Sheet-metal workers, coachbuilders and repair crews set blind rivets where there is no air line or power. Pliers-type tools tire them on the larger sizes and take both hands, and one hand is often needed to hold the sheet. They need a hand-powered riveter, worked by one hand, that packs into a toolbox and carries its own spare nosepieces. It will be used in workshops and outdoors, oiled now and then, and sometimes rained on.

The maker is a hand-tool factory selling 10,000 a year. Assembly is by hand at one bench with simple jigs, and tooling must pay for itself within two years.

| Item | Target or limit |
|---|---|
| Rivets | 3.2, 4.0, 4.8, 6.0 and 6.4 mm (ISO 15977) |
| Mandrels | 1.8 to 3.9 mm thick, 27 mm or longer |
| Nosepiece thread | M8 x 1, as on the maker's other riveters |
| Spare nosepieces | four carried on the tool |
| Pull on the mandrel | 9,000 N |
| Force of the hand | at most 300 N over the last third of the pull, where mandrels break |
| Mandrel drawn per stroke | at least 8 mm |
| Length in use | at most 900 mm |
| Stowed size | within 320 x 210 x 50 mm |
| Mass | at most 2.0 kg |
| Life | 50,000 rivets |
| Factory cost | at most €25 |

The designer's answer:

**What the hand must do**

1. **Load cases.** The tool must turn 300 N into 9,000 N. If friction takes 30 %, that needs an advantage of 9,000 / (300 x 0.7) = 43 late in the stroke. The metal must bear the same 9,000 N. The second case is 300 N on the handle with the tool fully open, when it is longest and most slender.

**Getting 43 to 1 from one hand**

2. **A scissor lattice, pushed.** The work takes the push through the nose, so the other hand stays free. The alternative is two long arms squeezed together. On the same 14.5 mm short arm they need 9,000 / (2 x 300 x 0.7) x 14.5 = 311 mm behind the pivot. With 131 mm of nose ahead, that is about 440 mm stowed, and it takes both hands.

3. **Three full crosses and a half one.** The advantage is 18 fully open and at least 44 in the last third. With two full crosses it would be 32 there, and the push about 400 N. With four, the open tool would be about 930 mm long. Both break the brief.

4. **Links of 170 mm between end holes.** Folded, the lattice and lever tips are 183 mm across. Links of 200 mm would make it about 213 mm, over the limit.

5. **Two strips in each direction, 12 x 4 mm.** They stack outer, inner, inner, outer, so the bolts work in double shear and nothing twists. Square to its long arm, a lever tip gives at most 4,500 x 14.5 / 67.5 = 970 N. Taken square to an 85 mm half link, that is 82 Nm, or 41 Nm per strip. Over 88 mm³ at the middle hole it makes 470 MPa, which C45 at 45 HRC bears, as it yields at about 1,200 MPa. Thickness also guards against sideways buckling of the open lattice: at 3 mm, a strip would keep only 42 % of its sideways stiffness, and the lattice could buckle at little over 300 N if the handle isn't held square.

**Turning the spread into a pull**

6. **Two bell cranks.** Their long arms are 67.5 mm and their short arms 14.5 mm, 107.5 degrees apart. The rod travels 14.5 x (cos 45.2° − cos 93.6°) = 11.1 mm. Up to 1.2 mm goes in closing the jaws on a thin mandrel and about 1.1 mm in pin play, which leaves 8.8 mm. A 13 mm short arm would leave 7.7 mm, too little.

7. **A crosshead with open slots.** The drive bolts swing 4.2 mm sideways as they pull. Slots take that up, keep both levers in step and let the side loads cancel. Hardened bushes roll in them. The crosshead is 18 mm thick, so that the lever plates above and below keep it from turning about the rod.

8. **A cast body with solid wings.** Each wing takes 4,500 N forward at 25 mm from the axis, which prises it off the barrel. The roots therefore have a 3 mm blend. I estimate 165 to 184 MPa there, still to be tested. A356 in the T6 state yields at about 210 MPa. Pressure-cast A380, at about 160 MPa, would not do, so the body is gravity cast and heat treated.

**Gripping and letting go**

9. **Three toothed jaws in a 12 degree cone.** They shut to 1.5 mm and open to 4.2 mm. Pulling wedges them tighter. When the tool is opened, the nosepiece's tail holds the jaws while their case goes on forward, so they spread. Each nosepiece has its own tail length, 13.9 to 18.4 mm overall, because a thicker mandrel needs wider jaws.

10. **A clear way through.** Spent mandrels leave by the nose or rearward through the pusher (4.5 mm), the rod (4.8 mm) and the crosshead (7 mm). Each of these bores is wider than the one before it.

11. **An adjustable sleeve.** The jaw case lands on a step inside it, which ends the extension. One turn of the M22 x 1 thread moves that stop by 1 mm, and a lock nut holds the setting.

**Holding and stowing**

12. **A closed handle of pressure-cast A380.** One handle bolt turns in a hole and the other slides in a slot, since they move from about 14 to 30 mm apart. Four threaded bosses inside the handle carry the spare nosepieces. Aluminium for the handle and body keeps the mass down.

13. **A wire clip.** It snaps 2 mm over a post under the lattice and keeps the folded tool shut.

**What the cost aim decides**

14. **Flat, shared pieces.** Links and levers are blanked from strip. The 120,000 long links a year share the cost of their die. One lever plate, turned over, serves all four places, and one bush serves both fulcrums and drive pins.

**Making**

- Body: gravity die cast with draft, heat treated, bored, tapped, powder coated with the threads masked.
- Handle: pressure die cast with a slide for the fork, drilled, tapped, powder coated.
- Links and levers: blanked, hardened, tumbled, blackened. Each needs one thickness throughout, 4 mm for links and 3 mm for levers, and holes with at least 0.2 mm of play.
- Sleeve and lock nut: turned from free-cutting steel, chrome plated.
- Nosepieces: C45, turned with a hexagon head, hardened, blackened.
- Jaw case and rod: turned from 42CrMo4. The case is hardened and the rod ground.
- Jaws: metal injection moulded, so their teeth face one mould half; hardened.
- Crosshead: sawn and milled from 42CrMo4, slot flanks hardened.
- Pusher and bushes: turned from 16MnCr5, case-hardened.
- Pivot bolts: headed to length, so that a plain shank fills each stack to within 0.5 mm.
- Spacers: turned from free-cutting steel, blackened.
- End pin: headed, grooved, hardened.
- Jaw spring and clip: formed from spring wire.
- Bought: lock nuts, washers, a wave washer and an E-clip.

**Assembly**

1. Press the fulcrum bushes into the body, 2.3 mm proud on either side. Lock the crosshead onto the rod with thread compound and slide the rod in from behind.
2. Load jaws, pusher and spring into the case. Enter the pusher's stem into the rod, then screw the case on.
3. Fit the lock nut, sleeve and nosepiece.
4. Stand the pivot bolts in a jig, heads down, with the lower levers, clip and post.
5. Set the body over the fulcrum bolts. Drop the drive bushes into the crosshead's slots, then links, washers and spacers layer by layer, then the upper levers.
6. Run the nuts down until the pivots turn without side play. Fit the end pin's E-clip.
7. Slide on the handle and fit its shoulder bolts.
8. Open the tool, set and lock the sleeve, pull a test rivet, stow the spares and close the clip.

**Check against the brief**

| Target | Verdict |
|---|---|
| Rivets and mandrels | sizes met: five nosepieces, jaws 1.5 to 4.2 mm; a 27 mm mandrel enters the jaws by at least 8.6 mm. The strongest 6.4 mm rivets are still open, see below |
| Thread, spares | met: M8 x 1, four in the handle |
| Pull 9,000 N | sized for it; to be tested |
| Hand force 300 N | 9,000 / 44 = 205 N, about 290 N with 30 % friction; friction to be tested |
| Mandrel drawn 8 mm | not shown: about 8.8 mm, less the bite of the teeth, tolerances and stretch under load. These have to be worked out and measured; if they take over 0.8 mm, the nosepieces need closer bores |
| Length in use | met: 783 mm |
| Stowed size | met: 285 x 185 x 46 mm |
| Mass | estimated at 1.95 kg; levers 1 mm thicker would add 0.05 kg and reach the limit; to be weighed |
| Life | to be tested |
| Rain | not shown: the links are only blackened, the jaws and their spring bare; a wet test must settle whether oil is enough, or the links need a zinc-flake coat and the jaws and spring stainless steel |
| Cost, tooling paid back in two years | not costed; served by item 14; both have to be worked out from quotes before release |

**Trade-offs and open points**

- A mandrel that needs 9,000 N at the very start would take about 490 N even without friction.
- The strongest 6.4 mm rivets need more than 9,000 N and are outside the rating. The brief doesn't exempt them, so the buyer must be asked whether they may be left out; until the answer is in, this stays open. If they may not, the pull and the advantage must rise, and the parts that bear the pull must grow.
- Near closing, the advantage passes 200 and only the mandrel's break limits the pull. Clamping something that won't break can damage the tool, and a cast wing that snaps can hurt the user. The guard against this is missed so far. Before release, the rod must get a neck that breaks above 9,000 N but before the wings, captive inside the body; the model doesn't have it. Its diameter and steel have to be worked out from the load that breaks the wings, and break and life tests must show whether the neck lasts 50,000 pulls at 9,000 N and whether the wings need more metal.
- At 9,000 N the body has a finite life, estimated at 60,000 to 150,000 pulls.
- Fully open, the tool may still buckle sideways if the handle isn't held square, since the levers are 3 mm thick. Before release, a push test with the handle askew must show whether they have to be 4 mm like the links, which would use up the whole 2.0 kg.
- The pusher's stem must be found by eye whenever the jaws are cleaned.

design.py (build123d, millimetres) builds the pieces and their assembly, and ends with product, the parts list, where each made piece names the folder of its shop programs. Its other words: bodies: what moves as one, the first standing still; joins: how the copies of a body hold; joints: a tree, each at 0 in the pose drawn; flexible: thin and springy; stops: copies that meet at the end of a range; loops: pins that close a linkage; followers: pushed along until they touch; springs: their two ends; order: each copy with the way it comes from, and how far; show: about six seconds of the product at work; stands: false if it is held, hung or bolted down; bends: pressed aside as the other moves; yearly: how many are made in a year; spec: the ratings, loads, sizes and flows of such a product.

FILE: design.py
"""Lazy-tong blind riveter. It lies flat, nuts up, nose toward -x; x = 0 is the line of the fulcrums."""
from math import acos, asin, cos, degrees, radians, sin, tan

from build123d import *


# Fasteners
M5, M6 = 5, 6
COARSE, BOLT_PLAY, BOLT_POINT = {M5: 0.8, M6: 1}, 0.05, 0.6
HEXAGON = {M5: (8, 3.5, 4.7, 6.2), M6: (10, 4, 5.2, 7)}  # across flats, head, nut's hexagon, nut
WASHER = {M5: (5.3, 10, 1), M6: (6.4, 11, 1.6)}  # ISO 7089 M5, ISO 7092 M6: bore, outside, thickness
E_GROOVE, E_OUTSIDE, E_THICK = 3.2, 7, 0.6  # DIN 6799
WAVE_T, WAVE_GAP = 0.5, 0.7  # DIN 137 M5 wave washer, drawn flat
HOLE_PLAY, SIDE_PLAY, END_PLAY = 0.2, 0.05, 0.4
SHOULDER_D = 7.5  # the handle's nuts seat on this shoulder of their bolts, and so can't squeeze the fork

# Lattice; its angles lie between a link and the tool's axis
CROSSES, HALF_LINK, LINK_W, LINK_END, LINK_CROWN, LINK_CORNER = 3, 85, 12, 6.3, 1.7, 1.3
SHORT_L, HANDLE_ARM = 85.3, 15  # a little over half a link, so that the folded handle stays off the last nut
LUG_D, LUG_BLEND = 17, 6
LINK_T = 4  # keeps the open lattice from buckling sideways
SPREAD = 77
EXTENDED, FOLD_GAP = 29, 0.1  # pulled out; folded, the links lie edge to edge
SPACER_D = 10
PIN_D, PIN_HEAD_D, PIN_HEAD_H, PIN_TIP = 5, 8, 1.5, 1

# Levers and crosshead
FULCRUM_Y, LONG_ARM, SHORT_ARM, ARM_ANGLE = 25, 67.5, 14.5, 107.5
LEVER_T, LOBE_R, TIP_R = 3, 7, 6.5
BUSH_D, BUSH_BORE = 8.03, 6.1  # rolls in the crosshead, and is a press fit in the wing; there it stands out on either side to meet the levers
HEAD_FRONT, HEAD_REAR, HEAD_W, HEAD_T, HEAD_HOLE = 10, 11, 35, 18, 7
HEAD_SLOT_Y, HEAD_SLOT_W, HEAD_DRILLED, HEAD_TAPPED = 10.5, 8.2, 15.5, 13.5
DIMPLE_X, DIMPLE_BALL, DIMPLE_DEEP = -4.5, 10, 0.5

# Castings: the handle is pressure die cast, the body gravity die cast
DRAFT, BODY_DRAFT, CORE_DRAFT, EDGE_R = 1.5, 2, 3, 1.2

# Body; the wings carry the whole pull and are solid underneath
BODY_FRONT, COLLAR_END, BODY_REAR, COLLAR_D, BARREL_D = -73, -53, -15, 30, 28.5
WING_T, WING_INSIDE, WING_END_R, NOTCH_R, STEP_R = 13.8, 19, 8, 3.5, 3
ROOT_R = 3  # blends each wing into the barrel, where the pull prises them apart
WING_EDGE = [(-53, 10.5), (-30, 27), (8, 36)]
MARK_AT, MARK_D, MARK_DEEP = (-27.5, 21), 6.5, 0.3
GUIDE_D, BODY_DRILLED, BODY_TAPPED = 14, 28, 25.5
FULCRUM_HOLE = 8

# Nose
FINE = 1  # pitch of the threads in nose, rod and handle
SLEEVE_THREAD, CASE_THREAD, HEAD_THREAD, NOSE_THREAD = 22, 12, 10, 8  # ISO metric fine; nosepieces are M8 x 1
SLEEVE_FRONT, SLEEVE_D, SLEEVE_TIP_D, SLEEVE_TAPER = -127, 21, 15, 5.5
KNURL_D, KNURL_FROM, KNURL_TO, NECK_D, NECK_L = 21.5, 23, 44, 20.5, 2  # the lathe rolls a diamond knurl here; it is drawn plain
SLEEVE_L, SLEEVE_BORE, SLEEVE_WALL, JAW_ROOM_D = 77, 17.5, 8, 9
LOCK_AF, LOCK_T = 30, 6
NOSE_AF, NOSE_HEAD, NOSE_TAIL_D = 11, 4, 6.6
NOSE_BASE, NOSE_RELIEF, NOSE_SHANK = 12, 1.6, 8
NOSE_BORES = {3.2: 2.3, 4.0: 2.8, 4.8: 3.3, 6.0: 3.7, 6.4: 4.2}  # ISO 15977 rivet: bore for its mandrel
FITTED = 6.4
CHAMFER, EDGE_BREAK = 0.7, 0.3

# Pulling parts
ROD_D = 13.95
ROD_BORE, ROD_FRONT_L, ROD_REAR_L, ROD_RELIEF, RELIEF_R = 4.8, 11, 12, 2, 0.8
CASE_SINK_D, HEAD_SINK_D = 12.4, 10.4  # 90 degree countersinks clear the reliefs' radii, so that case and crosshead seat on the rod's shoulders
SOCKET_D, SOCKET_DEEP, DRILL_POINT = 6.5, 20.5, 140  # the pusher's stem slides in here
CASE_D, CASE_L, CASE_TIP_D, CASE_TAPER, MOUTH_D, CONE = 17, 36, 14, 2, 7.4, 12
CASE_TAPPED, HEEL_ROOM_D, HEEL_ROOM_TO, CASE_AF, FLATS_L = 13, 14, 17, 15, 9
JAWS, JAW_L, JAW_TIP_R, JAW_SHUT_R, JAW_FRONT, JAW_REAR = 3, 10, 3, 0.75, 15, 25
JAW_HEEL, GROOVE_R, TOOTH_PITCH, TOOTH_DEEP, TOOTH_FACE = 11.3, 2, 0.7, 0.3, 0.1  # sharp saw teeth, steep toward the rear
PUSHER_D, PUSHER_L, PUSHER_TIP_D, PUSHER_BORE, STEM_D, STEM_L = 10, 2.5, 5.5, 4.5, 6.4, 29  # the stem stands out of the case, and enters the rod before the thread starts
SPRING_D, SPRING_WIRE, SPRING_COILS, SPRING_FREE = 9, 1, 5, 18

# Handle; x = 0 is the line of its two bolts
HANDLE_T, HANDLE_FRONT = 30, -8
HANDLE_EDGE = [(HANDLE_FRONT, 28.5, 12), (17.5, 64.5, 6), (78.5, 47, 7)]  # x, y, corner radius
WINDOW_FRONT, WINDOW_Y, WINDOW_R = 23.5, 56.5, 6
FINGER_PITCH, RIDGE_X, RIDGE_R, HOLLOW_X, HOLLOW_R, WINDOW_CORNER = 25.5, 55.5, 7, 63, 14, (64, 44.5, 9)
SLOT_W = SHOULDER_D + 0.3
OVERRUN = 1  # the slot runs on a little, so that the jaw case ends the extension and not the bolt
BOSSES, BOSS_D, BOSS_L, BOSS_BLEND = [(34.5, 62.5), (54, 58)], 12.5, 7, 0.6
FORK_GAP, FORK_FLOOR, FLOOR_R, FORK_DRAFT = 23, 20.5, 0.8, 1
RAIL_GAP, RAIL_Y, RAIL_W, RAIL_R, RAIL_DRAFT = 18.5, 18.5, 12, 1, 0.5  # a rail on each cheek guides the outer short links
POCKET_R, SKIN = 2.8, 4
GRIP_POCKET = [(75.5, -11.5), (75.5, 11.5), (64, 11.5), (59.5, 0), (64, -11.5)]
END_POCKET = [(75.5, 14), (75.5, 44.5), (61.5, 48.5), (64, 38), (59.5, 25.5), (64, 14)]

# Clip; its kink springs 2 over a post under the second joint and keeps the lattice folded; a wave washer holds it where it is put
CLIP_WIRE, CLIP_LEG, HOOK_R, HOOK_WRAP, HOOK_BACK, FLARE_R, FLARE, CLIP_TAIL = 1.8, 24, 8, 160, 2.5, 3.6, 90, 4.5
CLIP_POSE, CLIP_OPEN, CLIP_SHUT, CLIP_SWING = -80, -45, 37, [-289, 40]
EYE_R, EYE_WRAP, CLIP_NECK, KNEE, CRANK_AT, CRANK_R, CRANK, CRANK_L = 3.6, 290, 4.5, 45, 3.6, 4, 15, 4.5


def sind(a): return sin(radians(a))
def cosd(a): return cos(radians(a))
def tand(a): return tan(radians(a))


def lever_angle(spread):
    return degrees(asin((HALF_LINK * sind(spread) - FULCRUM_Y) / LONG_ARM))


def short_spread(spread):
    return degrees(asin(HALF_LINK * sind(spread) / SHORT_L))


def drive_x(spread):
    return SHORT_ARM * cosd(lever_angle(spread) - ARM_ANGLE)


def jaw_lift(bore):
    """How far the jaws slide up the cone to open to this bore."""
    return (bore / 2 - JAW_SHUT_R) / tand(CONE)


def thread_end(bolt):
    """How far from the head a bolt's thread ends: a pitch short of a shoulder."""
    d, _, shank, plain = BOLTS[bolt]
    return plain + COARSE[d] * (shank > d)


def nose_length(rivet):
    return NOSE_BASE + jaw_lift(NOSE_BORES[rivet])


# Levels from the middle plane, the same above and below
INNER_WASHER_Z = LINK_T + SIDE_PLAY
OUTER_Z = INNER_WASHER_Z + WASHER[M5][2] + SIDE_PLAY
LATTICE_Z = OUTER_Z + LINK_T
LEVER_Z = LATTICE_Z + 2 * SIDE_PLAY
LEVER_TOP, W5, W6 = LEVER_Z + LEVER_T, WASHER[M5][2], WASHER[M6][2]
CHEEK_Z = (HANDLE_T + END_PLAY) / 2
SHORT_SPACER, LONG_SPACER = LATTICE_Z - LINK_T, 2 * (LEVER_TOP + W5 - LATTICE_Z)  # the long one is the clip's post, and lets it share the tip bolt
POST_Z = LATTICE_Z + LONG_SPACER
AXIS_Z = POST_Z + HEXAGON[M5][1]

# Pivot bolts: thread, length, and the plain shank's diameter and length; it reaches to the nut's washer
BOLTS = {"Lattice bolt": (M5, 26, M5 - BOLT_PLAY, 2 * LATTICE_Z), "Tip bolt": (M5, 35, M5 - BOLT_PLAY, 2 * (LEVER_TOP + W5)),
         "Lever bolt": (M6, 34, M6 - BOLT_PLAY, 2 * LEVER_TOP), "Handle bolt": (M6, 40, SHOULDER_D, 2 * CHEEK_Z)}

LEVER_TURN, DRIVE_X = lever_angle(SPREAD), drive_x(SPREAD)
DRIVE_Y = FULCRUM_Y + SHORT_ARM * sind(LEVER_TURN - ARM_ANGLE)
TIP_X, EDGE_Y, CELL = LONG_ARM * cosd(LEVER_TURN), HALF_LINK * sind(SPREAD), 2 * HALF_LINK * cosd(SPREAD)
EDGE_X = [TIP_X + k * CELL for k in range(CROSSES + 1)]
CROSS_X, SHORT_SPREAD = [x + CELL / 2 for x in EDGE_X[:-1]], short_spread(SPREAD)
END_X = EDGE_X[-1] + SHORT_L * cosd(SHORT_SPREAD)
HANDLE_X, HANDLE_Y = END_X - HANDLE_ARM * cosd(SHORT_SPREAD), HANDLE_ARM * sind(SHORT_SPREAD)
FOLDED = 90 - degrees(asin((LINK_W + FOLD_GAP) / HALF_LINK)) / 2
JAW_X = SLEEVE_FRONT - NOSE_HEAD + NOSE_BASE + DRIVE_X - drive_x(EXTENDED)
CASE_X = JAW_X + (MOUTH_D / 2 - JAW_TIP_R) / tand(CONE)
SLEEVE_STEP = CASE_X - DRIVE_X + drive_x(EXTENDED) - SLEEVE_FRONT  # the jaw case lands here at full extension
CONE_L = (CASE_THREAD - MOUTH_D) / 2 / tand(CONE)
ROD_X = CASE_X + CASE_L - ROD_FRONT_L
ROD_L = DRIVE_X - HEAD_FRONT + ROD_REAR_L - ROD_X
PUSHER_X = JAW_X + JAW_L + (PUSHER_TIP_D / 2 - JAW_SHUT_R) * tand(JAW_REAR)
SPRING_X = PUSHER_X + PUSHER_L
SPRING_L = ROD_X - SPRING_X
PIN_GROOVE_Z = 2 * LATTICE_Z + END_PLAY
PIN_L = PIN_GROOVE_Z + E_THICK + SIDE_PLAY + PIN_TIP

# The clip's wire: straight lengths, and bends as (roll about the wire, angle, radius)
CLIP_PATH = [*[(0, EYE_WRAP / 2, EYE_R)] * 2, CLIP_NECK, (0, KNEE, CRANK_R), CRANK_AT, (-90, CRANK, CRANK_R), CRANK_L,
             (180, CRANK, CRANK_R), CLIP_LEG - CRANK_AT - 2 * CRANK_R * sind(CRANK) - CRANK_L * cosd(CRANK),
             (-90, HOOK_WRAP, HOOK_R), HOOK_BACK, (180, FLARE, FLARE_R), CLIP_TAIL]
CLIP_HEADING = Vector(cosd(EYE_WRAP), -sind(EYE_WRAP))
CLIP_TOWARD = CLIP_HEADING.rotate(Axis.Z, 90)

ON_FLOOR = (Align.CENTER, Align.CENTER, Align.MIN)
UP, DOWN, FRONT, REAR = (0, 0, 1), (0, 0, -1), (-1, 0, 0), (1, 0, 0)


def turned(*points):
    """Revolves (radius, z) points about z."""
    with BuildSketch(Plane.XZ, mode=Mode.PRIVATE) as section:
        Polygon(*points, align=None)
    return Solid.revolve(Plane.XZ * section.face(), 360, Axis.Z)


def rounded(corners):
    """A face through corners (x, y, radius)."""
    with BuildSketch(mode=Mode.PRIVATE) as outline:
        Polygon(*[c[:2] for c in corners], align=None)
        for x, y, radius in corners:
            fillet(outline.vertices().sort_by_distance((x, y, 0))[0], radius)
    face = outline.face()
    return face if face.normal_at().Z > 0 else -face


def drafted(face, height, angle, edge_radius=0):
    """Raises a face from z = 0 with draft, and rounds its top edges."""
    solid = Solid.extrude(face, (0, 0, height))
    solid = solid.draft([f for f in solid.faces() if abs(f.normal_at().Z) < 0.5], Plane.XY, angle)
    return solid.fillet(edge_radius, solid.edges().group_by(Axis.Z)[-1]) if edge_radius else solid


def pocket(corners, side):
    """A core that leaves a skin on the handle."""
    return drafted(rounded([(x, side * y, POCKET_R) for x, y in corners]), HANDLE_T - SKIN, CORE_DRAFT, EDGE_R)


def both_sides(corners):
    return corners + [(x, -y, r) for x, y, r in reversed(corners) if y]


def hexagon(flats, z0, z1):
    """A hexagon with its corners chamfered at both ends."""
    corner = flats / 2 / cosd(30) + 0.01
    drop = (corner - flats / 2) * tand(30)
    with BuildPart(mode=Mode.PRIVATE) as part:
        with BuildSketch(Plane.XY.offset(z0)):
            RegularPolygon(flats / 2, 6, major_radius=False)
        extrude(amount=z1 - z0)
        add(turned((0, z0), (flats / 2 - 0.05, z0), (corner, z0 + drop), (corner, z1 - drop), (flats / 2 - 0.05, z1), (0, z1)), mode=Mode.INTERSECT)
    return part.part


def ring(bore, outside, length):
    with BuildPart() as part:
        Cylinder(outside / 2, length, align=ON_FLOOR)
        Hole(bore / 2)
    return part.part


def strip(length):
    """The outline of a link, from x = 0 to length between its end holes."""
    shoulder = LINK_END - LINK_CROWN
    with BuildSketch(mode=Mode.PRIVATE) as outline:
        with BuildLine():
            rear = ThreePointArc((length + shoulder, -LINK_W / 2), (length + LINK_END, 0), (length + shoulder, LINK_W / 2))
            front = ThreePointArc((-shoulder, LINK_W / 2), (-LINK_END, 0), (-shoulder, -LINK_W / 2))
            Line(rear @ 1, front @ 0)
            Line(front @ 1, rear @ 0)
        make_face()
        fillet(outline.vertices(), LINK_CORNER)
    return outline.sketch


def make_long_link():
    with BuildPart() as part:
        extrude(strip(2 * HALF_LINK), LINK_T, dir=UP)
        with Locations(*[(k * HALF_LINK, 0) for k in range(3)]):
            Hole((M5 + HOLE_PLAY) / 2)
    return part.part


def make_short_link():
    lug = SHORT_L - HANDLE_ARM
    with BuildPart() as part:
        with BuildSketch() as outline:
            add(strip(SHORT_L))
            with Locations((lug, 0)):
                Circle(LUG_D / 2)
            fillet([v for v in outline.vertices() if abs(v.X - lug) < LUG_D / 2], LUG_BLEND)
        extrude(amount=LINK_T)
        for x, pin in ((0, M5), (lug, SHOULDER_D), (SHORT_L, PIN_D)):
            with Locations((x, 0)):
                Hole((pin + HOLE_PLAY) / 2)
    return part.part


def make_lever_plate():
    """The fulcrum is the origin, and the long arm lies along x."""
    eyes = [(Vector(0, 0), LOBE_R, M6), (Vector(SHORT_ARM, 0).rotate(Axis.Z, -ARM_ANGLE), LOBE_R, M6), (Vector(LONG_ARM, 0), TIP_R, M5)]
    with BuildPart() as part:
        with BuildSketch():
            tangents = []
            for (a, ra, _), (b, rb, _) in zip(eyes, eyes[1:] + eyes[:1]):
                out = (b - a).normalized().rotate(Axis.Z, -degrees(acos((ra - rb) / (b - a).length)))
                tangents += [a + out * ra, b + out * rb]
            Polygon(*tangents, align=None)
            for centre, radius, bolt in eyes:
                with Locations(centre):
                    Circle(radius)
                    Circle((bolt + HOLE_PLAY) / 2, mode=Mode.SUBTRACT)
        extrude(amount=LEVER_T / 2, both=True)
    return part.part


def body_blank():
    """The body without its bores."""
    tip, middle, end = WING_EDGE
    with BuildPart(mode=Mode.PRIVATE) as part:
        with BuildSketch() as half:
            Polygon((BODY_FRONT, 0), (0, 0), (0, BARREL_D / 2), (COLLAR_END + 1, BARREL_D / 2), (COLLAR_END - 1, COLLAR_D / 2), (BODY_FRONT, COLLAR_D / 2), align=None)
            fillet(half.vertices().filter_by_position(Axis.X, COLLAR_END - 2, COLLAR_END + 2), STEP_R)
        revolve(axis=Axis.X, revolution_arc=180)
        split(bisect_by=Plane((BODY_REAR, 0, 0), z_dir=(-cosd(BODY_DRAFT), 0, -sind(BODY_DRAFT))))
        with BuildSketch(mode=Mode.PRIVATE) as wings:
            with BuildLine():
                ThreePointArc(tip, middle, end)
                Polyline(end, (end[0], WING_INSIDE), (BODY_REAR, WING_INSIDE), (BODY_REAR, 0), (tip[0], 0), tip)
            make_face()
            fillet(wings.vertices().group_by(Axis.X)[-1], WING_END_R)
            fillet(wings.vertices().sort_by_distance((BODY_REAR, WING_INSIDE, 0))[0], NOTCH_R)
            mirror(about=Plane.XZ)
        add(drafted(wings.face(), WING_T / 2, BODY_DRAFT))
        tops = part.faces().filter_by(Plane.XY).group_by(Axis.Z)[-1]
        blended = part.solid().fillet(ROOT_R, tops.edges().filter_by(Axis.X).group_by(SortBy.LENGTH)[-1])
        rims = blended.faces().filter_by(Plane.XY).group_by(Axis.Z)[-1].edges().filter_by(GeomType.CIRCLE)
        add(blended.fillet(EDGE_R, rims), mode=Mode.REPLACE)  # the round runs on over the barrel's rear edge
        mirror(about=Plane.XY)
        add(part.solid().fix(), mode=Mode.REPLACE)
        with Locations(*[(MARK_AT[0], side * MARK_AT[1], WING_T / 2 - MARK_DEEP) for side in (1, -1)]):
            Cone(MARK_D / 2 - MARK_DEEP, MARK_D / 2, MARK_DEEP, align=ON_FLOOR, mode=Mode.SUBTRACT)
    return part.part


def make_body():
    tapped, drilled, core = BODY_FRONT + BODY_TAPPED, BODY_FRONT + BODY_DRILLED, (SLEEVE_THREAD - FINE) / 2
    bore = turned((0, BODY_FRONT), (SLEEVE_THREAD / 2, BODY_FRONT), (SLEEVE_THREAD / 2, tapped), (core, tapped), (core, drilled),
                  (GUIDE_D / 2, drilled), (GUIDE_D / 2, 0), (0, 0))
    with BuildPart() as part:
        add(body_blank())
        add(bore, rotation=(0, 90, 0), mode=Mode.SUBTRACT)
        with Locations((0, FULCRUM_Y), (0, -FULCRUM_Y)):
            Hole(FULCRUM_HOLE / 2)
    return part.part


def fork():
    """The room between the handle's cheeks and their rails, from ahead of the handle to the fork's floor."""
    floor, reach = Plane.YZ.offset(FORK_FLOOR), HANDLE_EDGE[1][1]
    with BuildPart(mode=Mode.PRIVATE) as part:
        with BuildSketch(floor):
            Rectangle(2 * reach + 4, FORK_GAP)
            with Locations(*[(RAIL_Y, side * (RAIL_GAP + FORK_GAP) / 2) for side in (1, -1)]):
                Rectangle(RAIL_W, FORK_GAP, mode=Mode.SUBTRACT)
        extrude(amount=2 * HANDLE_FRONT - FORK_FLOOR)
        draft(part.faces().filter_by(Plane.XY).filter_by_position(Axis.Y, RAIL_Y - 1, RAIL_Y + 1), floor, RAIL_DRAFT)
        draft(part.faces().filter_by(Plane.XY) + part.faces().filter_by(Plane.XZ), floor, FORK_DRAFT)
        fillet(part.edges().group_by(Axis.X)[1].filter_by_position(Axis.Y, -reach, reach), RAIL_R)
        fillet(part.edges().group_by(Axis.X)[-1].filter_by_position(Axis.Y, -reach, reach), FLOOR_R)
    return part.part


def boss_planes():
    """The face of each storage boss, its z pointing inward."""
    return [Plane((x, side * y, 0), x_dir=(1, 0, 0), z_dir=(0, -side, 0)) for side in (1, -1) for x, y in BOSSES]


def handle_blank():
    """The handle as cast, without the storage holes."""
    window = [(WINDOW_FRONT, WINDOW_Y, WINDOW_R), WINDOW_CORNER, (RIDGE_X, FINGER_PITCH, RIDGE_R), (HOLLOW_X, FINGER_PITCH / 2, HOLLOW_R), (RIDGE_X, 0, RIDGE_R)]
    slot_end = HANDLE_Y - 2 * HANDLE_ARM * sind(short_spread(EXTENDED)) + OVERRUN
    with BuildPart(mode=Mode.PRIVATE) as part:
        add(drafted((rounded(both_sides(HANDLE_EDGE)) - rounded(both_sides(window))).faces()[0], HANDLE_T / 2, DRAFT, EDGE_R))
        with Locations(*boss_planes()):
            Cone(BOSS_D / 2, BOSS_D / 2 + BOSS_L * tand(2 * CORE_DRAFT), BOSS_L, align=ON_FLOOR)
        split(bisect_by=Plane.XY)
        fillet(part.edges().filter_by(GeomType.ELLIPSE), BOSS_BLEND)
        with BuildSketch(mode=Mode.PRIVATE) as holes:
            with Locations((0, HANDLE_Y)):
                Circle(SLOT_W / 2)
            with Locations((0, (slot_end + HANDLE_Y - 2 * HANDLE_ARM) / 2)):
                SlotCenterToCenter(slot_end - HANDLE_Y + 2 * HANDLE_ARM, SLOT_W, rotation=90)
        for hole, gap in zip(holes.faces().sort_by(Axis.Y), (FORK_GAP, RAIL_GAP)):
            add(Pos(0, 0, gap / 2) * drafted(hole, HANDLE_T / 2, -CORE_DRAFT), mode=Mode.SUBTRACT)
        mirror(about=Plane.XY)
        add(fork(), mode=Mode.SUBTRACT)
        with Locations((0, 0, -HANDLE_T / 2)):  # the grip is cored from below
            add([pocket(GRIP_POCKET, 1), pocket(END_POCKET, 1), pocket(END_POCKET, -1)], mode=Mode.SUBTRACT)
    return part.part


def make_handle():
    with BuildPart() as part:
        add(handle_blank())
        with Locations(*boss_planes()):
            Cylinder(NOSE_THREAD / 2, 2 * BOSS_L, align=ON_FLOOR, mode=Mode.SUBTRACT)
    return part.part

def sleeve_outline():
    neck = KNURL_TO + NECK_L
    return [(SLEEVE_TIP_D / 2, 0), (SLEEVE_D / 2, SLEEVE_TAPER), (SLEEVE_D / 2, KNURL_FROM - 1), (KNURL_D / 2, KNURL_FROM), (KNURL_D / 2, KNURL_TO),
            (NECK_D / 2, KNURL_TO), (NECK_D / 2, neck), (SLEEVE_THREAD / 2, neck + CHAMFER), (SLEEVE_THREAD / 2, SLEEVE_L - CHAMFER), (SLEEVE_THREAD / 2 - CHAMFER, SLEEVE_L)]


def make_sleeve():
    with BuildPart() as part:
        add(turned(*sleeve_outline(), (SLEEVE_BORE / 2, SLEEVE_L), (SLEEVE_BORE / 2, SLEEVE_STEP), (JAW_ROOM_D / 2, SLEEVE_STEP),
                   (JAW_ROOM_D / 2, SLEEVE_WALL), (NOSE_THREAD / 2, SLEEVE_WALL), (NOSE_THREAD / 2, 0)))
    return part.part

def make_lock_nut():
    with BuildPart() as part:
        add(hexagon(LOCK_AF, 0, LOCK_T))
        Hole(SLEEVE_THREAD / 2)
    return part.part


def nose_outline(rivet):
    """From under the head to the tail's tip."""
    tail, thread, bore = NOSE_TAIL_D / 2, NOSE_THREAD / 2, NOSE_BORES[rivet] / 2
    end = nose_length(rivet) - NOSE_HEAD
    return [(tail, 0), (tail, NOSE_RELIEF), (thread, NOSE_RELIEF + CHAMFER), (thread, NOSE_SHANK - CHAMFER), (tail, NOSE_SHANK),
            (tail, end - (tail - bore) * tand(JAW_FRONT)), (bore, end)]


def make_nosepiece(rivet):
    with BuildPart() as part:
        add(hexagon(NOSE_AF, -NOSE_HEAD, 0))
        outline = nose_outline(rivet)
        add(turned((0, 0), *outline, (0, outline[-1][1])))
        Hole(NOSE_BORES[rivet] / 2)
    return part.part


def case_outline():
    return [(CASE_TIP_D / 2, 0), (CASE_D / 2, CASE_TAPER), (CASE_D / 2, CASE_L - CHAMFER / 2), (CASE_D / 2 - CHAMFER / 2, CASE_L)]


def make_jaw_case():
    thread, core, room, tapped = CASE_THREAD / 2, (CASE_THREAD - FINE) / 2, HEEL_ROOM_D / 2, CASE_L - CASE_TAPPED
    sink = CASE_SINK_D / 2
    with BuildPart() as part:
        add(turned(*case_outline(), (sink, CASE_L), (thread, CASE_L - (sink - thread)), (thread, tapped), (core, tapped), (core, HEEL_ROOM_TO),
                   (room, HEEL_ROOM_TO), (room, CONE_L), (thread, CONE_L), (MOUTH_D / 2, 0)))
        with Locations(*[(0, side * CASE_AF, CASE_L - FLATS_L) for side in (1, -1)]):
            Box(CASE_D, CASE_AF, FLATS_L, align=ON_FLOOR, mode=Mode.SUBTRACT)
    return part.part


def jaw_cone(z0, z1):
    return turned((0, z0), (JAW_TIP_R + z0 * tand(CONE), z0), (JAW_TIP_R + z1 * tand(CONE), z1), (0, z1))


def make_jaw():
    """A third of a cone, its back toward +x and its tip at z = 0."""
    reach = CASE_THREAD / 2
    with BuildPart() as part:
        with BuildSketch(Plane.XZ):
            Polygon(*[(x, -(x - JAW_SHUT_R) * tand(JAW_FRONT)) for x in (0, reach)],
                    *[(x, JAW_L + (x - JAW_SHUT_R) * tand(JAW_REAR)) for x in (reach, 0)], align=None)
        extrude(amount=reach, both=True)
        add(jaw_cone(-2, JAW_HEEL), mode=Mode.INTERSECT)
        for side in (1, -1):
            split(bisect_by=Plane((0, 0, 0), z_dir=(sind(180 / JAWS), side * cosd(180 / JAWS), 0)))
        teeth = [(r, k * TOOTH_PITCH + z) for k in range(-1, int(JAW_L / TOOTH_PITCH) + 2)
                 for r, z in ((GROOVE_R, TOOTH_FACE), (GROOVE_R + TOOTH_DEEP, 2 * TOOTH_FACE))]
        with Locations((JAW_SHUT_R - GROOVE_R, 0, 0)):
            add(turned((0, teeth[0][1]), *teeth, (0, teeth[-1][1])), mode=Mode.SUBTRACT)
    return part.part


def pusher_outline():
    return [(PUSHER_TIP_D / 2, 0), (PUSHER_D / 2, (PUSHER_D - PUSHER_TIP_D) / 2 * tand(JAW_REAR)), (PUSHER_D / 2, PUSHER_L),
            (STEM_D / 2, PUSHER_L), (STEM_D / 2, PUSHER_L + STEM_L - EDGE_BREAK), (STEM_D / 2 - EDGE_BREAK, PUSHER_L + STEM_L)]


def make_pusher():
    with BuildPart() as part:
        add(turned((0, 0), *pusher_outline(), (0, PUSHER_L + STEM_L)))
        Hole(PUSHER_BORE / 2)
    return part.part


def rod_end(thread, length):
    """A threaded spigot, from its tip to the shoulder."""
    root = thread / 2 - CHAMFER
    return [(root, 0), (thread / 2, CHAMFER), (thread / 2, length - ROD_RELIEF - CHAMFER), (root, length - ROD_RELIEF), (root, length),
            (ROD_D / 2 - EDGE_BREAK, length), (ROD_D / 2, length + EDGE_BREAK)]


def make_pull_rod():
    point = (SOCKET_D - ROD_BORE) / 2 / tand(DRILL_POINT / 2)
    with BuildPart() as part:
        front, rear = rod_end(CASE_THREAD, ROD_FRONT_L), [(r, ROD_L - z) for r, z in rod_end(HEAD_THREAD, ROD_REAR_L)]
        with BuildSketch(Plane.XZ) as section:
            Polygon(*front, *reversed(rear), (ROD_BORE / 2, ROD_L), (ROD_BORE / 2, SOCKET_DEEP + point), (SOCKET_D / 2, SOCKET_DEEP), (SOCKET_D / 2, 0), align=None)
            fillet([section.vertices().sort_by_distance(Vector(corner))[0] for corner in front[3:5] + rear[3:5]], RELIEF_R)
        revolve(axis=Axis.Z)
    return part.part


def make_crosshead():
    """The origin lies between the drive bolts."""
    with BuildPart() as part:
        with BuildSketch():
            with Locations(((HEAD_REAR - HEAD_FRONT) / 2, 0)):
                Rectangle(HEAD_FRONT + HEAD_REAR, HEAD_W)
            with Locations((0, HEAD_W / 2), (0, -HEAD_W / 2)):
                SlotCenterToCenter(HEAD_W - 2 * HEAD_SLOT_Y, HEAD_SLOT_W, rotation=90, mode=Mode.SUBTRACT)
        extrude(amount=HEAD_T / 2, both=True)
        with Locations(Plane.YZ.offset(-HEAD_FRONT)):
            Cylinder(HEAD_HOLE / 2, HEAD_FRONT + HEAD_REAR, align=ON_FLOOR, mode=Mode.SUBTRACT)
            Cylinder((HEAD_THREAD - FINE) / 2, HEAD_DRILLED, align=ON_FLOOR, mode=Mode.SUBTRACT)
            Cylinder(HEAD_THREAD / 2, HEAD_TAPPED, align=ON_FLOOR, mode=Mode.SUBTRACT)
            Cone(HEAD_SINK_D / 2, 0, HEAD_SINK_D / 2, align=ON_FLOOR, mode=Mode.SUBTRACT)
        with Locations((DIMPLE_X, 0, HEAD_T / 2 + DIMPLE_BALL / 2 - DIMPLE_DEEP)):
            Sphere(DIMPLE_BALL / 2, rotation=(90, 0, 0), mode=Mode.SUBTRACT)
    return part.part


def make_drive_bush():
    with BuildPart() as part:
        add(ring(BUSH_BORE, BUSH_D, 2 * LEVER_Z))
        chamfer(part.faces().sort_by(Axis.Z)[0].outer_wire().edges(), EDGE_BREAK)
    return part.part


def make_spacer(length):
    return ring(M5 + HOLE_PLAY, SPACER_D, length)


def make_end_pin():
    shank, groove, top = PIN_D / 2, E_GROOVE / 2, PIN_L - PIN_TIP
    with BuildPart() as part:
        add(turned((0, -PIN_HEAD_H), (PIN_HEAD_D / 2, -PIN_HEAD_H), (PIN_HEAD_D / 2, 0), (shank, 0), (shank, PIN_GROOVE_Z),
                   (groove, PIN_GROOVE_Z), (groove, top), (shank, top), (shank, PIN_L), (0, PIN_L)))
    return part.part


def make_jaw_spring():
    return ring(SPRING_D - 2 * SPRING_WIRE, SPRING_D, SPRING_L)


def make_clip():
    """The eye lies round the origin and the neck along x; the leg is cranked down to pass under the bolt heads."""
    start = -CLIP_TOWARD * EYE_R
    at, heading, toward = start, CLIP_HEADING, CLIP_TOWARD
    with BuildPart() as part:
        with BuildLine():
            for move in CLIP_PATH:
                if isinstance(move, tuple):
                    roll, angle, radius = move
                    toward = toward.rotate(Axis((0, 0, 0), heading), roll)
                    pivot, centre = Axis((0, 0, 0), heading.cross(toward)), at + toward * radius
                    end = centre - toward.rotate(pivot, angle) * radius
                    ThreePointArc(at, centre - toward.rotate(pivot, angle / 2) * radius, end)
                    at, heading, toward = end, heading.rotate(pivot, angle), toward.rotate(pivot, angle)
                else:
                    at = Line(at, at + heading * move) @ 1
        with BuildSketch(Plane(start, z_dir=CLIP_HEADING)):
            Circle(CLIP_WIRE / 2)
        sweep()
    return part.part


def make_bolt(name):
    d, length, shank, plain = BOLTS[name]
    with BuildPart() as part:
        add(hexagon(HEXAGON[d][0], 0, HEXAGON[d][1]))
        add(turned((0, 0), (shank / 2, 0), (shank / 2, -plain), (d / 2, -plain), (d / 2, BOLT_POINT - length), (d / 2 - BOLT_POINT, -length), (0, -length)))
    return part.part


def make_nut(d):
    """A nylon-insert nut. On lattice and levers it is run down until the pivot turns without side play."""
    flats, _, steel, height = HEXAGON[d]
    with BuildPart() as part:
        add(hexagon(flats, 0, steel))
        with Locations((0, 0, steel)):
            Cone(0.47 * flats, 0.4 * flats, height - steel, align=ON_FLOOR)
        Hole(d / 2)
    return part.part


def make_washer(d):
    return ring(*WASHER[d])


def make_wave_washer():
    return ring(*WASHER[M5][:2], WAVE_T)


def make_e_clip():
    with BuildPart() as part:
        with BuildSketch():
            Circle(E_OUTSIDE / 2)
            Circle(E_GROOVE / 2, mode=Mode.SUBTRACT)
            Rectangle(E_OUTSIDE, 0.85 * E_GROOVE, align=(Align.MIN, Align.CENTER), mode=Mode.SUBTRACT)
        extrude(amount=E_THICK)
    return part.part


# Every copy is given its place and its moving body at the step that puts it in
places, bodies = {}, {"frame": []}


def at(x, y, z=0, turn=0):
    return Pos(x, y, AXIS_Z + z) * Rot(0, 0, turn)


def on_axis(x, roll=0):
    return at(x, 0) * Rot(0, 90, 0) * Rot(0, 0, roll)


def put(piece, way, *spots):
    """One step of assembly; spots are (place, body)."""
    names = []
    for place, body in spots:
        places.setdefault(piece, []).append(place)
        names.append(f"{piece}-{len(places[piece])}")
        bodies.setdefault(body, []).append(names[-1])
    return {"put": names, "from": way, "travel": 45}


def group(name, way, travel, steps):
    return [{"group": name, "steps": steps}, {"put": ["@" + name], "from": way, "travel": travel}]


def layer(piece, way, pivots, z):
    """The same piece on several pivots (x, y, body)."""
    return put(piece, way, *[(at(x, y, z), body) for x, y, body in pivots])


def bolts(piece, pivots, z):
    return put(piece, DOWN, *[(at(x, y, z) * Rot(180, 0, 0), body) for x, y, body in pivots])


def strips(side, z):
    """One layer of links: the outer ones start at +y, the inner ones at -y."""
    turns = [SPREAD] * CROSSES + [SHORT_SPREAD]
    spots = [(at(x, side * EDGE_Y, z, -side * turns[k]), f"{'outer' if side > 0 else 'inner'} {k + 1}") for k, x in enumerate(EDGE_X)]
    return [put("Long link", UP, *spots[:-1]), put("Short link", UP, spots[-1])]


def lever_plates(way):
    z = way[2] * (LEVER_Z + LEVER_T / 2)
    return put("Lever plate", way, (at(0, FULCRUM_Y, z, LEVER_TURN), "far lever"), (at(0, -FULCRUM_Y, z, -LEVER_TURN) * Rot(180, 0, 0), "near lever"))


LAST_OUTER, LAST_INNER = f"outer {CROSSES + 1}", f"inner {CROSSES + 1}"
FULCRUMS = [(0, FULCRUM_Y, "far lever"), (0, -FULCRUM_Y, "near lever")]
DRIVES = [(DRIVE_X, DRIVE_Y, "far lever"), (DRIVE_X, -DRIVE_Y, "near lever")]
FAR_TIP, NEAR_TIP = [(TIP_X, EDGE_Y, "far lever")], [(TIP_X, -EDGE_Y, "near lever")]
LATTICE = [p for k in range(1, CROSSES + 1) for p in ((EDGE_X[k], EDGE_Y, f"outer {k + 1}"), (EDGE_X[k], -EDGE_Y, f"outer {k}"), (CROSS_X[k - 1], 0, f"outer {k}"))]
POST = [(EDGE_X[2], -EDGE_Y, "outer 2")]
END = [(END_X, 0, LAST_OUTER)]
FIXED, SLIDING = [(HANDLE_X, HANDLE_Y, LAST_OUTER)], [(HANDLE_X, -HANDLE_Y, LAST_INNER)]
STORED = [4.8, 3.2, 6.0, 4.0]

order = [
    put("Body", UP, (at(0, 0), "frame")),
    layer("Fulcrum bush", UP, [(x, y, "frame") for x, y, _ in FULCRUMS], -LEVER_Z),
    *group("rod", REAR, ROD_L, [put("Pull rod", UP, (on_axis(ROD_X), "rod")), put("Crosshead", REAR, (at(DRIVE_X, 0), "rod"))]),
    *group("chuck", FRONT, 45, [
        put("Jaw case", UP, (on_axis(CASE_X), "rod")),
        *[put("Jaw", REAR, (on_axis(JAW_X, k * 360 / JAWS), f"jaw {k + 1}")) for k in range(JAWS)],
        put("Pusher", REAR, (on_axis(PUSHER_X), "pusher")),
        put("Jaw spring", REAR, (on_axis(SPRING_X), "pusher"))]),
    *group("nose", FRONT, SLEEVE_L + 5, [
        put("Sleeve", UP, (on_axis(SLEEVE_FRONT), "frame")),
        put("Lock nut", REAR, (on_axis(BODY_FRONT - LOCK_T, 30), "frame")),
        put(f"Nosepiece {FITTED}", FRONT, (on_axis(SLEEVE_FRONT), "frame"))]),
    # The bolts stand in a jig, heads down, and every layer is dropped over them
    lever_plates(DOWN),
    bolts("Lever bolt", FULCRUMS + DRIVES, -LEVER_TOP),
    layer("Drive bush", UP, DRIVES, -LEVER_Z),
    *group("far tip bolt", DOWN, 45, [
        bolts("Tip bolt", FAR_TIP, -LEVER_TOP - 2 * W5),
        *[layer("Washer M5", UP, FAR_TIP, -LEVER_TOP - k * W5) for k in (2, 1)]]),
    *group("near tip bolt", DOWN, 45, [
        bolts("Tip bolt", NEAR_TIP, -LEVER_TOP - CLIP_WIRE - WAVE_GAP),
        layer("Wave washer", UP, NEAR_TIP, -LEVER_TOP - CLIP_WIRE - (WAVE_GAP + WAVE_T) / 2),
        put("Clip", UP, (at(TIP_X, -EDGE_Y, -LEVER_TOP - CLIP_WIRE / 2, CLIP_POSE), "clip"))]),
    *strips(1, -LATTICE_Z),
    bolts("Lattice bolt", [pivot for pivot in LATTICE if pivot not in POST], -LATTICE_Z),
    *group("post", DOWN, 45, [bolts("Tip bolt", POST, -POST_Z), layer("Long spacer", UP, POST, -POST_Z)]),
    layer("End pin", DOWN, END, -LATTICE_Z),
    layer("Washer M5", UP, LATTICE + END, -INNER_WASHER_Z - W5),
    *[layer("Tip spacer", UP, FAR_TIP, z) for z in (-OUTER_Z, 0)],
    layer("Tip spacer", UP, NEAR_TIP, -LATTICE_Z),
    *strips(-1, -LINK_T),
    *strips(-1, 0),
    layer("Washer M5", UP, LATTICE + END, INNER_WASHER_Z),
    layer("Tip spacer", UP, NEAR_TIP, LINK_T),
    *strips(1, OUTER_Z),
    lever_plates(UP),
    layer("Washer M5", UP, LATTICE, LATTICE_Z),
    layer("Nut M5", UP, LATTICE, LATTICE_Z + W5),
    put("E-clip", REAR, (at(END_X, 0, PIN_GROOVE_Z - LATTICE_Z, 180), LAST_OUTER)),
    layer("Washer M5", UP, FAR_TIP + NEAR_TIP, LEVER_TOP),
    layer("Nut M5", UP, FAR_TIP + NEAR_TIP, LEVER_TOP + W5),
    layer("Washer M6", UP, FULCRUMS + DRIVES, LEVER_TOP),
    layer("Nut M6", UP, FULCRUMS + DRIVES, LEVER_TOP + W6),
    put("Handle", REAR, (at(HANDLE_X, 0), "handle")),
    bolts("Handle bolt", FIXED + SLIDING, -CHEEK_Z),
    layer("Washer M6", UP, FIXED + SLIDING, CHEEK_Z),
    layer("Nut M6", UP, FIXED + SLIDING, CHEEK_Z + W6),
    *[put(f"Nosepiece {rivet}", tuple(-plane.z_dir), (at(HANDLE_X, 0) * plane.location * Rot(0, 0, 30 * (plane.origin.Y > 0)), "handle"))
      for rivet, plane in zip(STORED, boss_planes())],
]


def copies(name, piece):
    return [place * piece for place in places[name]]


if __name__ == "__main__":
    assembly = Compound(children=[
        *copies("Body", make_body()),  # Body
        *copies("Sleeve", make_sleeve()),  # Sleeve
        *copies("Lock nut", make_lock_nut()),  # Lock nut
        *copies("Nosepiece 3.2", make_nosepiece(3.2)),  # Nosepiece 3.2
        *copies("Nosepiece 4.0", make_nosepiece(4.0)),  # Nosepiece 4.0
        *copies("Nosepiece 4.8", make_nosepiece(4.8)),  # Nosepiece 4.8
        *copies("Nosepiece 6.0", make_nosepiece(6.0)),  # Nosepiece 6.0
        *copies("Nosepiece 6.4", make_nosepiece(6.4)),  # Nosepiece 6.4
        *copies("Jaw case", make_jaw_case()),  # Jaw case
        *copies("Jaw", make_jaw()),  # Jaw
        *copies("Pusher", make_pusher()),  # Pusher
        *copies("Jaw spring", make_jaw_spring()),  # Jaw spring
        *copies("Pull rod", make_pull_rod()),  # Pull rod
        *copies("Crosshead", make_crosshead()),  # Crosshead
        *copies("Drive bush", make_drive_bush()),  # Drive bush
        *copies("Fulcrum bush", make_drive_bush()),  # Fulcrum bush
        *copies("Lever plate", make_lever_plate()),  # Lever plate
        *copies("Long link", make_long_link()),  # Long link
        *copies("Short link", make_short_link()),  # Short link
        *copies("Tip spacer", make_spacer(SHORT_SPACER)),  # Tip spacer
        *copies("Long spacer", make_spacer(LONG_SPACER)),  # Long spacer
        *copies("End pin", make_end_pin()),  # End pin
        *copies("Handle", make_handle()),  # Handle
        *copies("Clip", make_clip()),  # Clip
        *copies("Lattice bolt", make_bolt("Lattice bolt")),  # Lattice bolt
        *copies("Tip bolt", make_bolt("Tip bolt")),  # Tip bolt
        *copies("Lever bolt", make_bolt("Lever bolt")),  # Lever bolt
        *copies("Handle bolt", make_bolt("Handle bolt")),  # Handle bolt
        *copies("Nut M5", make_nut(M5)),  # Nut M5
        *copies("Nut M6", make_nut(M6)),  # Nut M6
        *copies("Washer M5", make_washer(M5)),  # Washer M5
        *copies("Washer M6", make_washer(M6)),  # Washer M6
        *copies("Wave washer", make_wave_washer()),  # Wave washer
        *copies("E-clip", make_e_clip()),  # E-clip
    ])


def made(folder, material, finish, *threads):
    return {"folder": folder, "material": material, "finish": finish, "threads": list(threads)}


def thread(male, d, start, end, pitch=FINE):
    start, end = [(0, 0, p) if isinstance(p, (int, float)) else tuple(p) for p in (start, end)]
    return {"male": male, "d": d, "pitch": pitch, "from": start, "to": end}


def bolt_thread(name):
    d, length = BOLTS[name][:2]
    return thread(True, d, -length, -thread_end(name), COARSE[d])


def hinge(moves, on, x, y, **more):
    return {"name": moves, "type": "hinge", "on": on, "moves": moves, "at": [x, y, AXIS_Z], "axis": UP, **more}


def slide(moves, on, x, axis, **more):
    return {"name": moves, "type": "slide", "on": on, "moves": moves, "at": [x, 0, AXIS_Z], "axis": axis, **more}


def loop(first, second, x, y, **more):
    return {"between": [first, second], "at": [x, y, AXIS_Z], "axis": UP, **more}


BLUE, BLACK, ZINC, BARE = "#2b2577 paint", "blackened steel", "zinc steel", "steel"

C45, CRMO, FREE, CASED, BORON = "steel C45", "alloy steel 42CrMo4", "free-cutting steel 11SMnPb30", "case-hardening steel 16MnCr5", "bolt steel 23MnB4"
OPEN, SHUT = short_spread(EXTENDED) - SHORT_SPREAD, short_spread(FOLDED) - SHORT_SPREAD
LIFT = jaw_lift(NOSE_BORES[FITTED])
ACROSS = {"type": "slot", "along": [0, 1, 0]}

product = {
    "name": "Lazy-tong riveter",
    "yearly": 10000,

    "pieces": {
        "Body": made("body", "aluminium A356", BLUE, thread(False, SLEEVE_THREAD, (BODY_FRONT, 0, 0), (BODY_FRONT + BODY_TAPPED, 0, 0))),  # heat treated to T6
        "Handle": made("handle", "aluminium A380", BLUE, *[thread(False, NOSE_THREAD, p.origin, p.origin + p.z_dir * NOSE_SHANK) for p in boss_planes()]),
        "Sleeve": made("sleeve", FREE, "chrome", thread(True, SLEEVE_THREAD, KNURL_TO + NECK_L, SLEEVE_L), thread(False, NOSE_THREAD, 0, SLEEVE_WALL)),
        "Lock nut": made("lock_nut", FREE, "chrome", thread(False, SLEEVE_THREAD, 0, LOCK_T)),
        **{f"Nosepiece {rivet}": made(f"nosepiece_{rivet * 10:.0f}", C45, BLACK, thread(True, NOSE_THREAD, NOSE_RELIEF, NOSE_SHANK)) for rivet in NOSE_BORES},
        "Jaw case": made("jaw_case", CRMO, BLACK, thread(False, CASE_THREAD, CASE_L - CASE_TAPPED, CASE_L)),
        "Jaw": made("jaw", CRMO, BARE),
        "Pusher": made("pusher", CASED, BLACK),
        "Jaw spring": made("jaw_spring", "spring steel", BARE),
        "Pull rod": made("pull_rod", CRMO, BLACK, thread(True, CASE_THREAD, 0, ROD_FRONT_L - ROD_RELIEF), thread(True, HEAD_THREAD, ROD_L - ROD_REAR_L + ROD_RELIEF, ROD_L)),
        "Crosshead": made("crosshead", CRMO, BLACK, thread(False, HEAD_THREAD, (-HEAD_FRONT, 0, 0), (HEAD_TAPPED - HEAD_FRONT, 0, 0))),
        "Drive bush": made("drive_bush", CASED, BLACK),
        "Fulcrum bush": made("drive_bush", CASED, BLACK),
        "Lever plate": made("lever_plate", C45, BLACK),
        "Long link": made("long_link", C45, BLACK),
        "Short link": made("short_link", C45, BLACK),
        "Tip spacer": made("tip_spacer", FREE, BLACK),
        "Long spacer": made("long_spacer", FREE, BLACK),
        "End pin": made("end_pin", BORON, BLACK),
        "Clip": {**made("clip", "spring steel", BLACK), "flexible": True},
        "Lattice bolt": made("lattice_bolt", BORON, BLACK, bolt_thread("Lattice bolt")),
        "Tip bolt": made("tip_bolt", BORON, BLACK, bolt_thread("Tip bolt")),
        "Lever bolt": made("lever_bolt", CRMO, ZINC, bolt_thread("Lever bolt")),
        "Handle bolt": made("handle_bolt", BORON, ZINC, bolt_thread("Handle bolt")),
        "Nut M5": {"bought": "ISO7040 M5", "finish": ZINC},
        "Nut M6": {"bought": "ISO7040 M6", "finish": ZINC},
        "Washer M5": {"bought": "ISO7089 M5", "finish": ZINC},
        "Washer M6": {"bought": "small washer ISO 7092 M6", "finish": ZINC, "material": "steel", "grams": 0.8},
        "Wave washer": {"bought": "DIN137 M5", "finish": BLACK},
        "E-clip": {"bought": f"DIN6799 {E_GROOVE}", "finish": BLACK},
    },
    # Bolts, nuts, washers, spacers and drive bushes float on their pivots; each is counted with one of the pieces it joins
    # The sleeve is counted with the frame as set and locked; it screws in or out to set where the extension ends
    "bodies": bodies,
    "joins": [
        ["Pull rod-1", "Crosshead-1", "glue"],  # thread-locking compound, so that the rod stays put when the jaw case is unscrewed
        *[[f"Fulcrum bush-{k}", "Body-1", "press"] for k in (1, 2)],
    ],
    "joints": [
        *[hinge(body, "frame", x, y) for x, y, body in FULCRUMS],
        slide("rod", "frame", BODY_REAR, REAR),
        hinge("outer 1", "far lever", TIP_X, EDGE_Y),
        hinge("inner 1", "outer 1", CROSS_X[0], 0),
        *[joint for k in range(1, CROSSES + 1) for joint in (
            hinge(f"outer {k + 1}", f"inner {k}", EDGE_X[k], EDGE_Y), hinge(f"inner {k + 1}", f"outer {k + 1}", [*CROSS_X, END_X][k], 0))],
        hinge("handle", LAST_OUTER, HANDLE_X, HANDLE_Y, range=[OPEN, SHUT], after={"clip": CLIP_OPEN}, holds_by="hand"),
        hinge("clip", "near lever", TIP_X, -EDGE_Y, range=CLIP_SWING, after={"handle": SHUT}, holds_by=["Wave washer-1", "Clip-1"]),
        *[slide(f"jaw {k + 1}", "rod", JAW_X, tuple((place * Rot(0, CONE, 0)).z_axis.direction), range=[0, LIFT / cosd(CONE)]) for k, place in enumerate(places["Jaw"])],
        slide("pusher", "rod", PUSHER_X, REAR, range=[0, LIFT * (1 - tand(CONE) * tand(JAW_REAR))]),
    ],
    "loops": [
        loop("near lever", "inner 1", TIP_X, -EDGE_Y),
        *[loop("rod", body, x, y, **ACROSS) for x, y, body in DRIVES],
        *[loop(f"outer {k}", f"inner {k + 1}", EDGE_X[k], -EDGE_Y) for k in range(1, CROSSES + 1)],
        loop("handle", LAST_INNER, HANDLE_X, -HANDLE_Y, **ACROSS),
    ],
    "stops": [
        {"joint": "handle", "at": OPEN, "between": ["Jaw case-1", "Sleeve-1"]},
        {"joint": "handle", "at": SHUT, "between": ["Long link-1", "Long link-2"]},
    ],
    "followers": [
        *[{"joint": f"jaw {k + 1}", "between": [f"Jaw-{k + 1}", f"Nosepiece {FITTED}-1"], "toward": -1} for k in range(JAWS)],
        {"joint": "pusher", "between": ["Pusher-1", "Jaw-1"], "toward": -1},
    ],
    "bends": [["Clip-1", "Long spacer-1"]],
    "springs": [{"copy": "Jaw spring-1", "from": ["pusher", [SPRING_X, 0, AXIS_Z]], "to": ["rod", [SPRING_X + SPRING_L, 0, AXIS_Z]]}],
    "order": order,
    "show": [
        {"move": {"clip": CLIP_OPEN}, "seconds": 0.5},
        {"move": {"handle": OPEN}, "seconds": 2},
        {"move": {"handle": SHUT}, "seconds": 2.5},
        {"move": {"clip": CLIP_SHUT}, "seconds": 1},
    ],
    "spec": {
        "loads": [{"joint": "rod", "newtons": 9000}, {"on": "Handle-1", "newtons": 300, "way": FRONT, "at": [HANDLE_X + HANDLE_EDGE[-1][0], 0, AXIS_Z]}],
        "mates": [["Sleeve-1", f"M{NOSE_THREAD}x{FINE}"]],
        "work": [{"drive": "handle", "by": "arm", "out": "rod", "travel": 11, "newtons": 9000}],  # the full pull comes in the second half of the stroke
    },
    "stands": False,
}
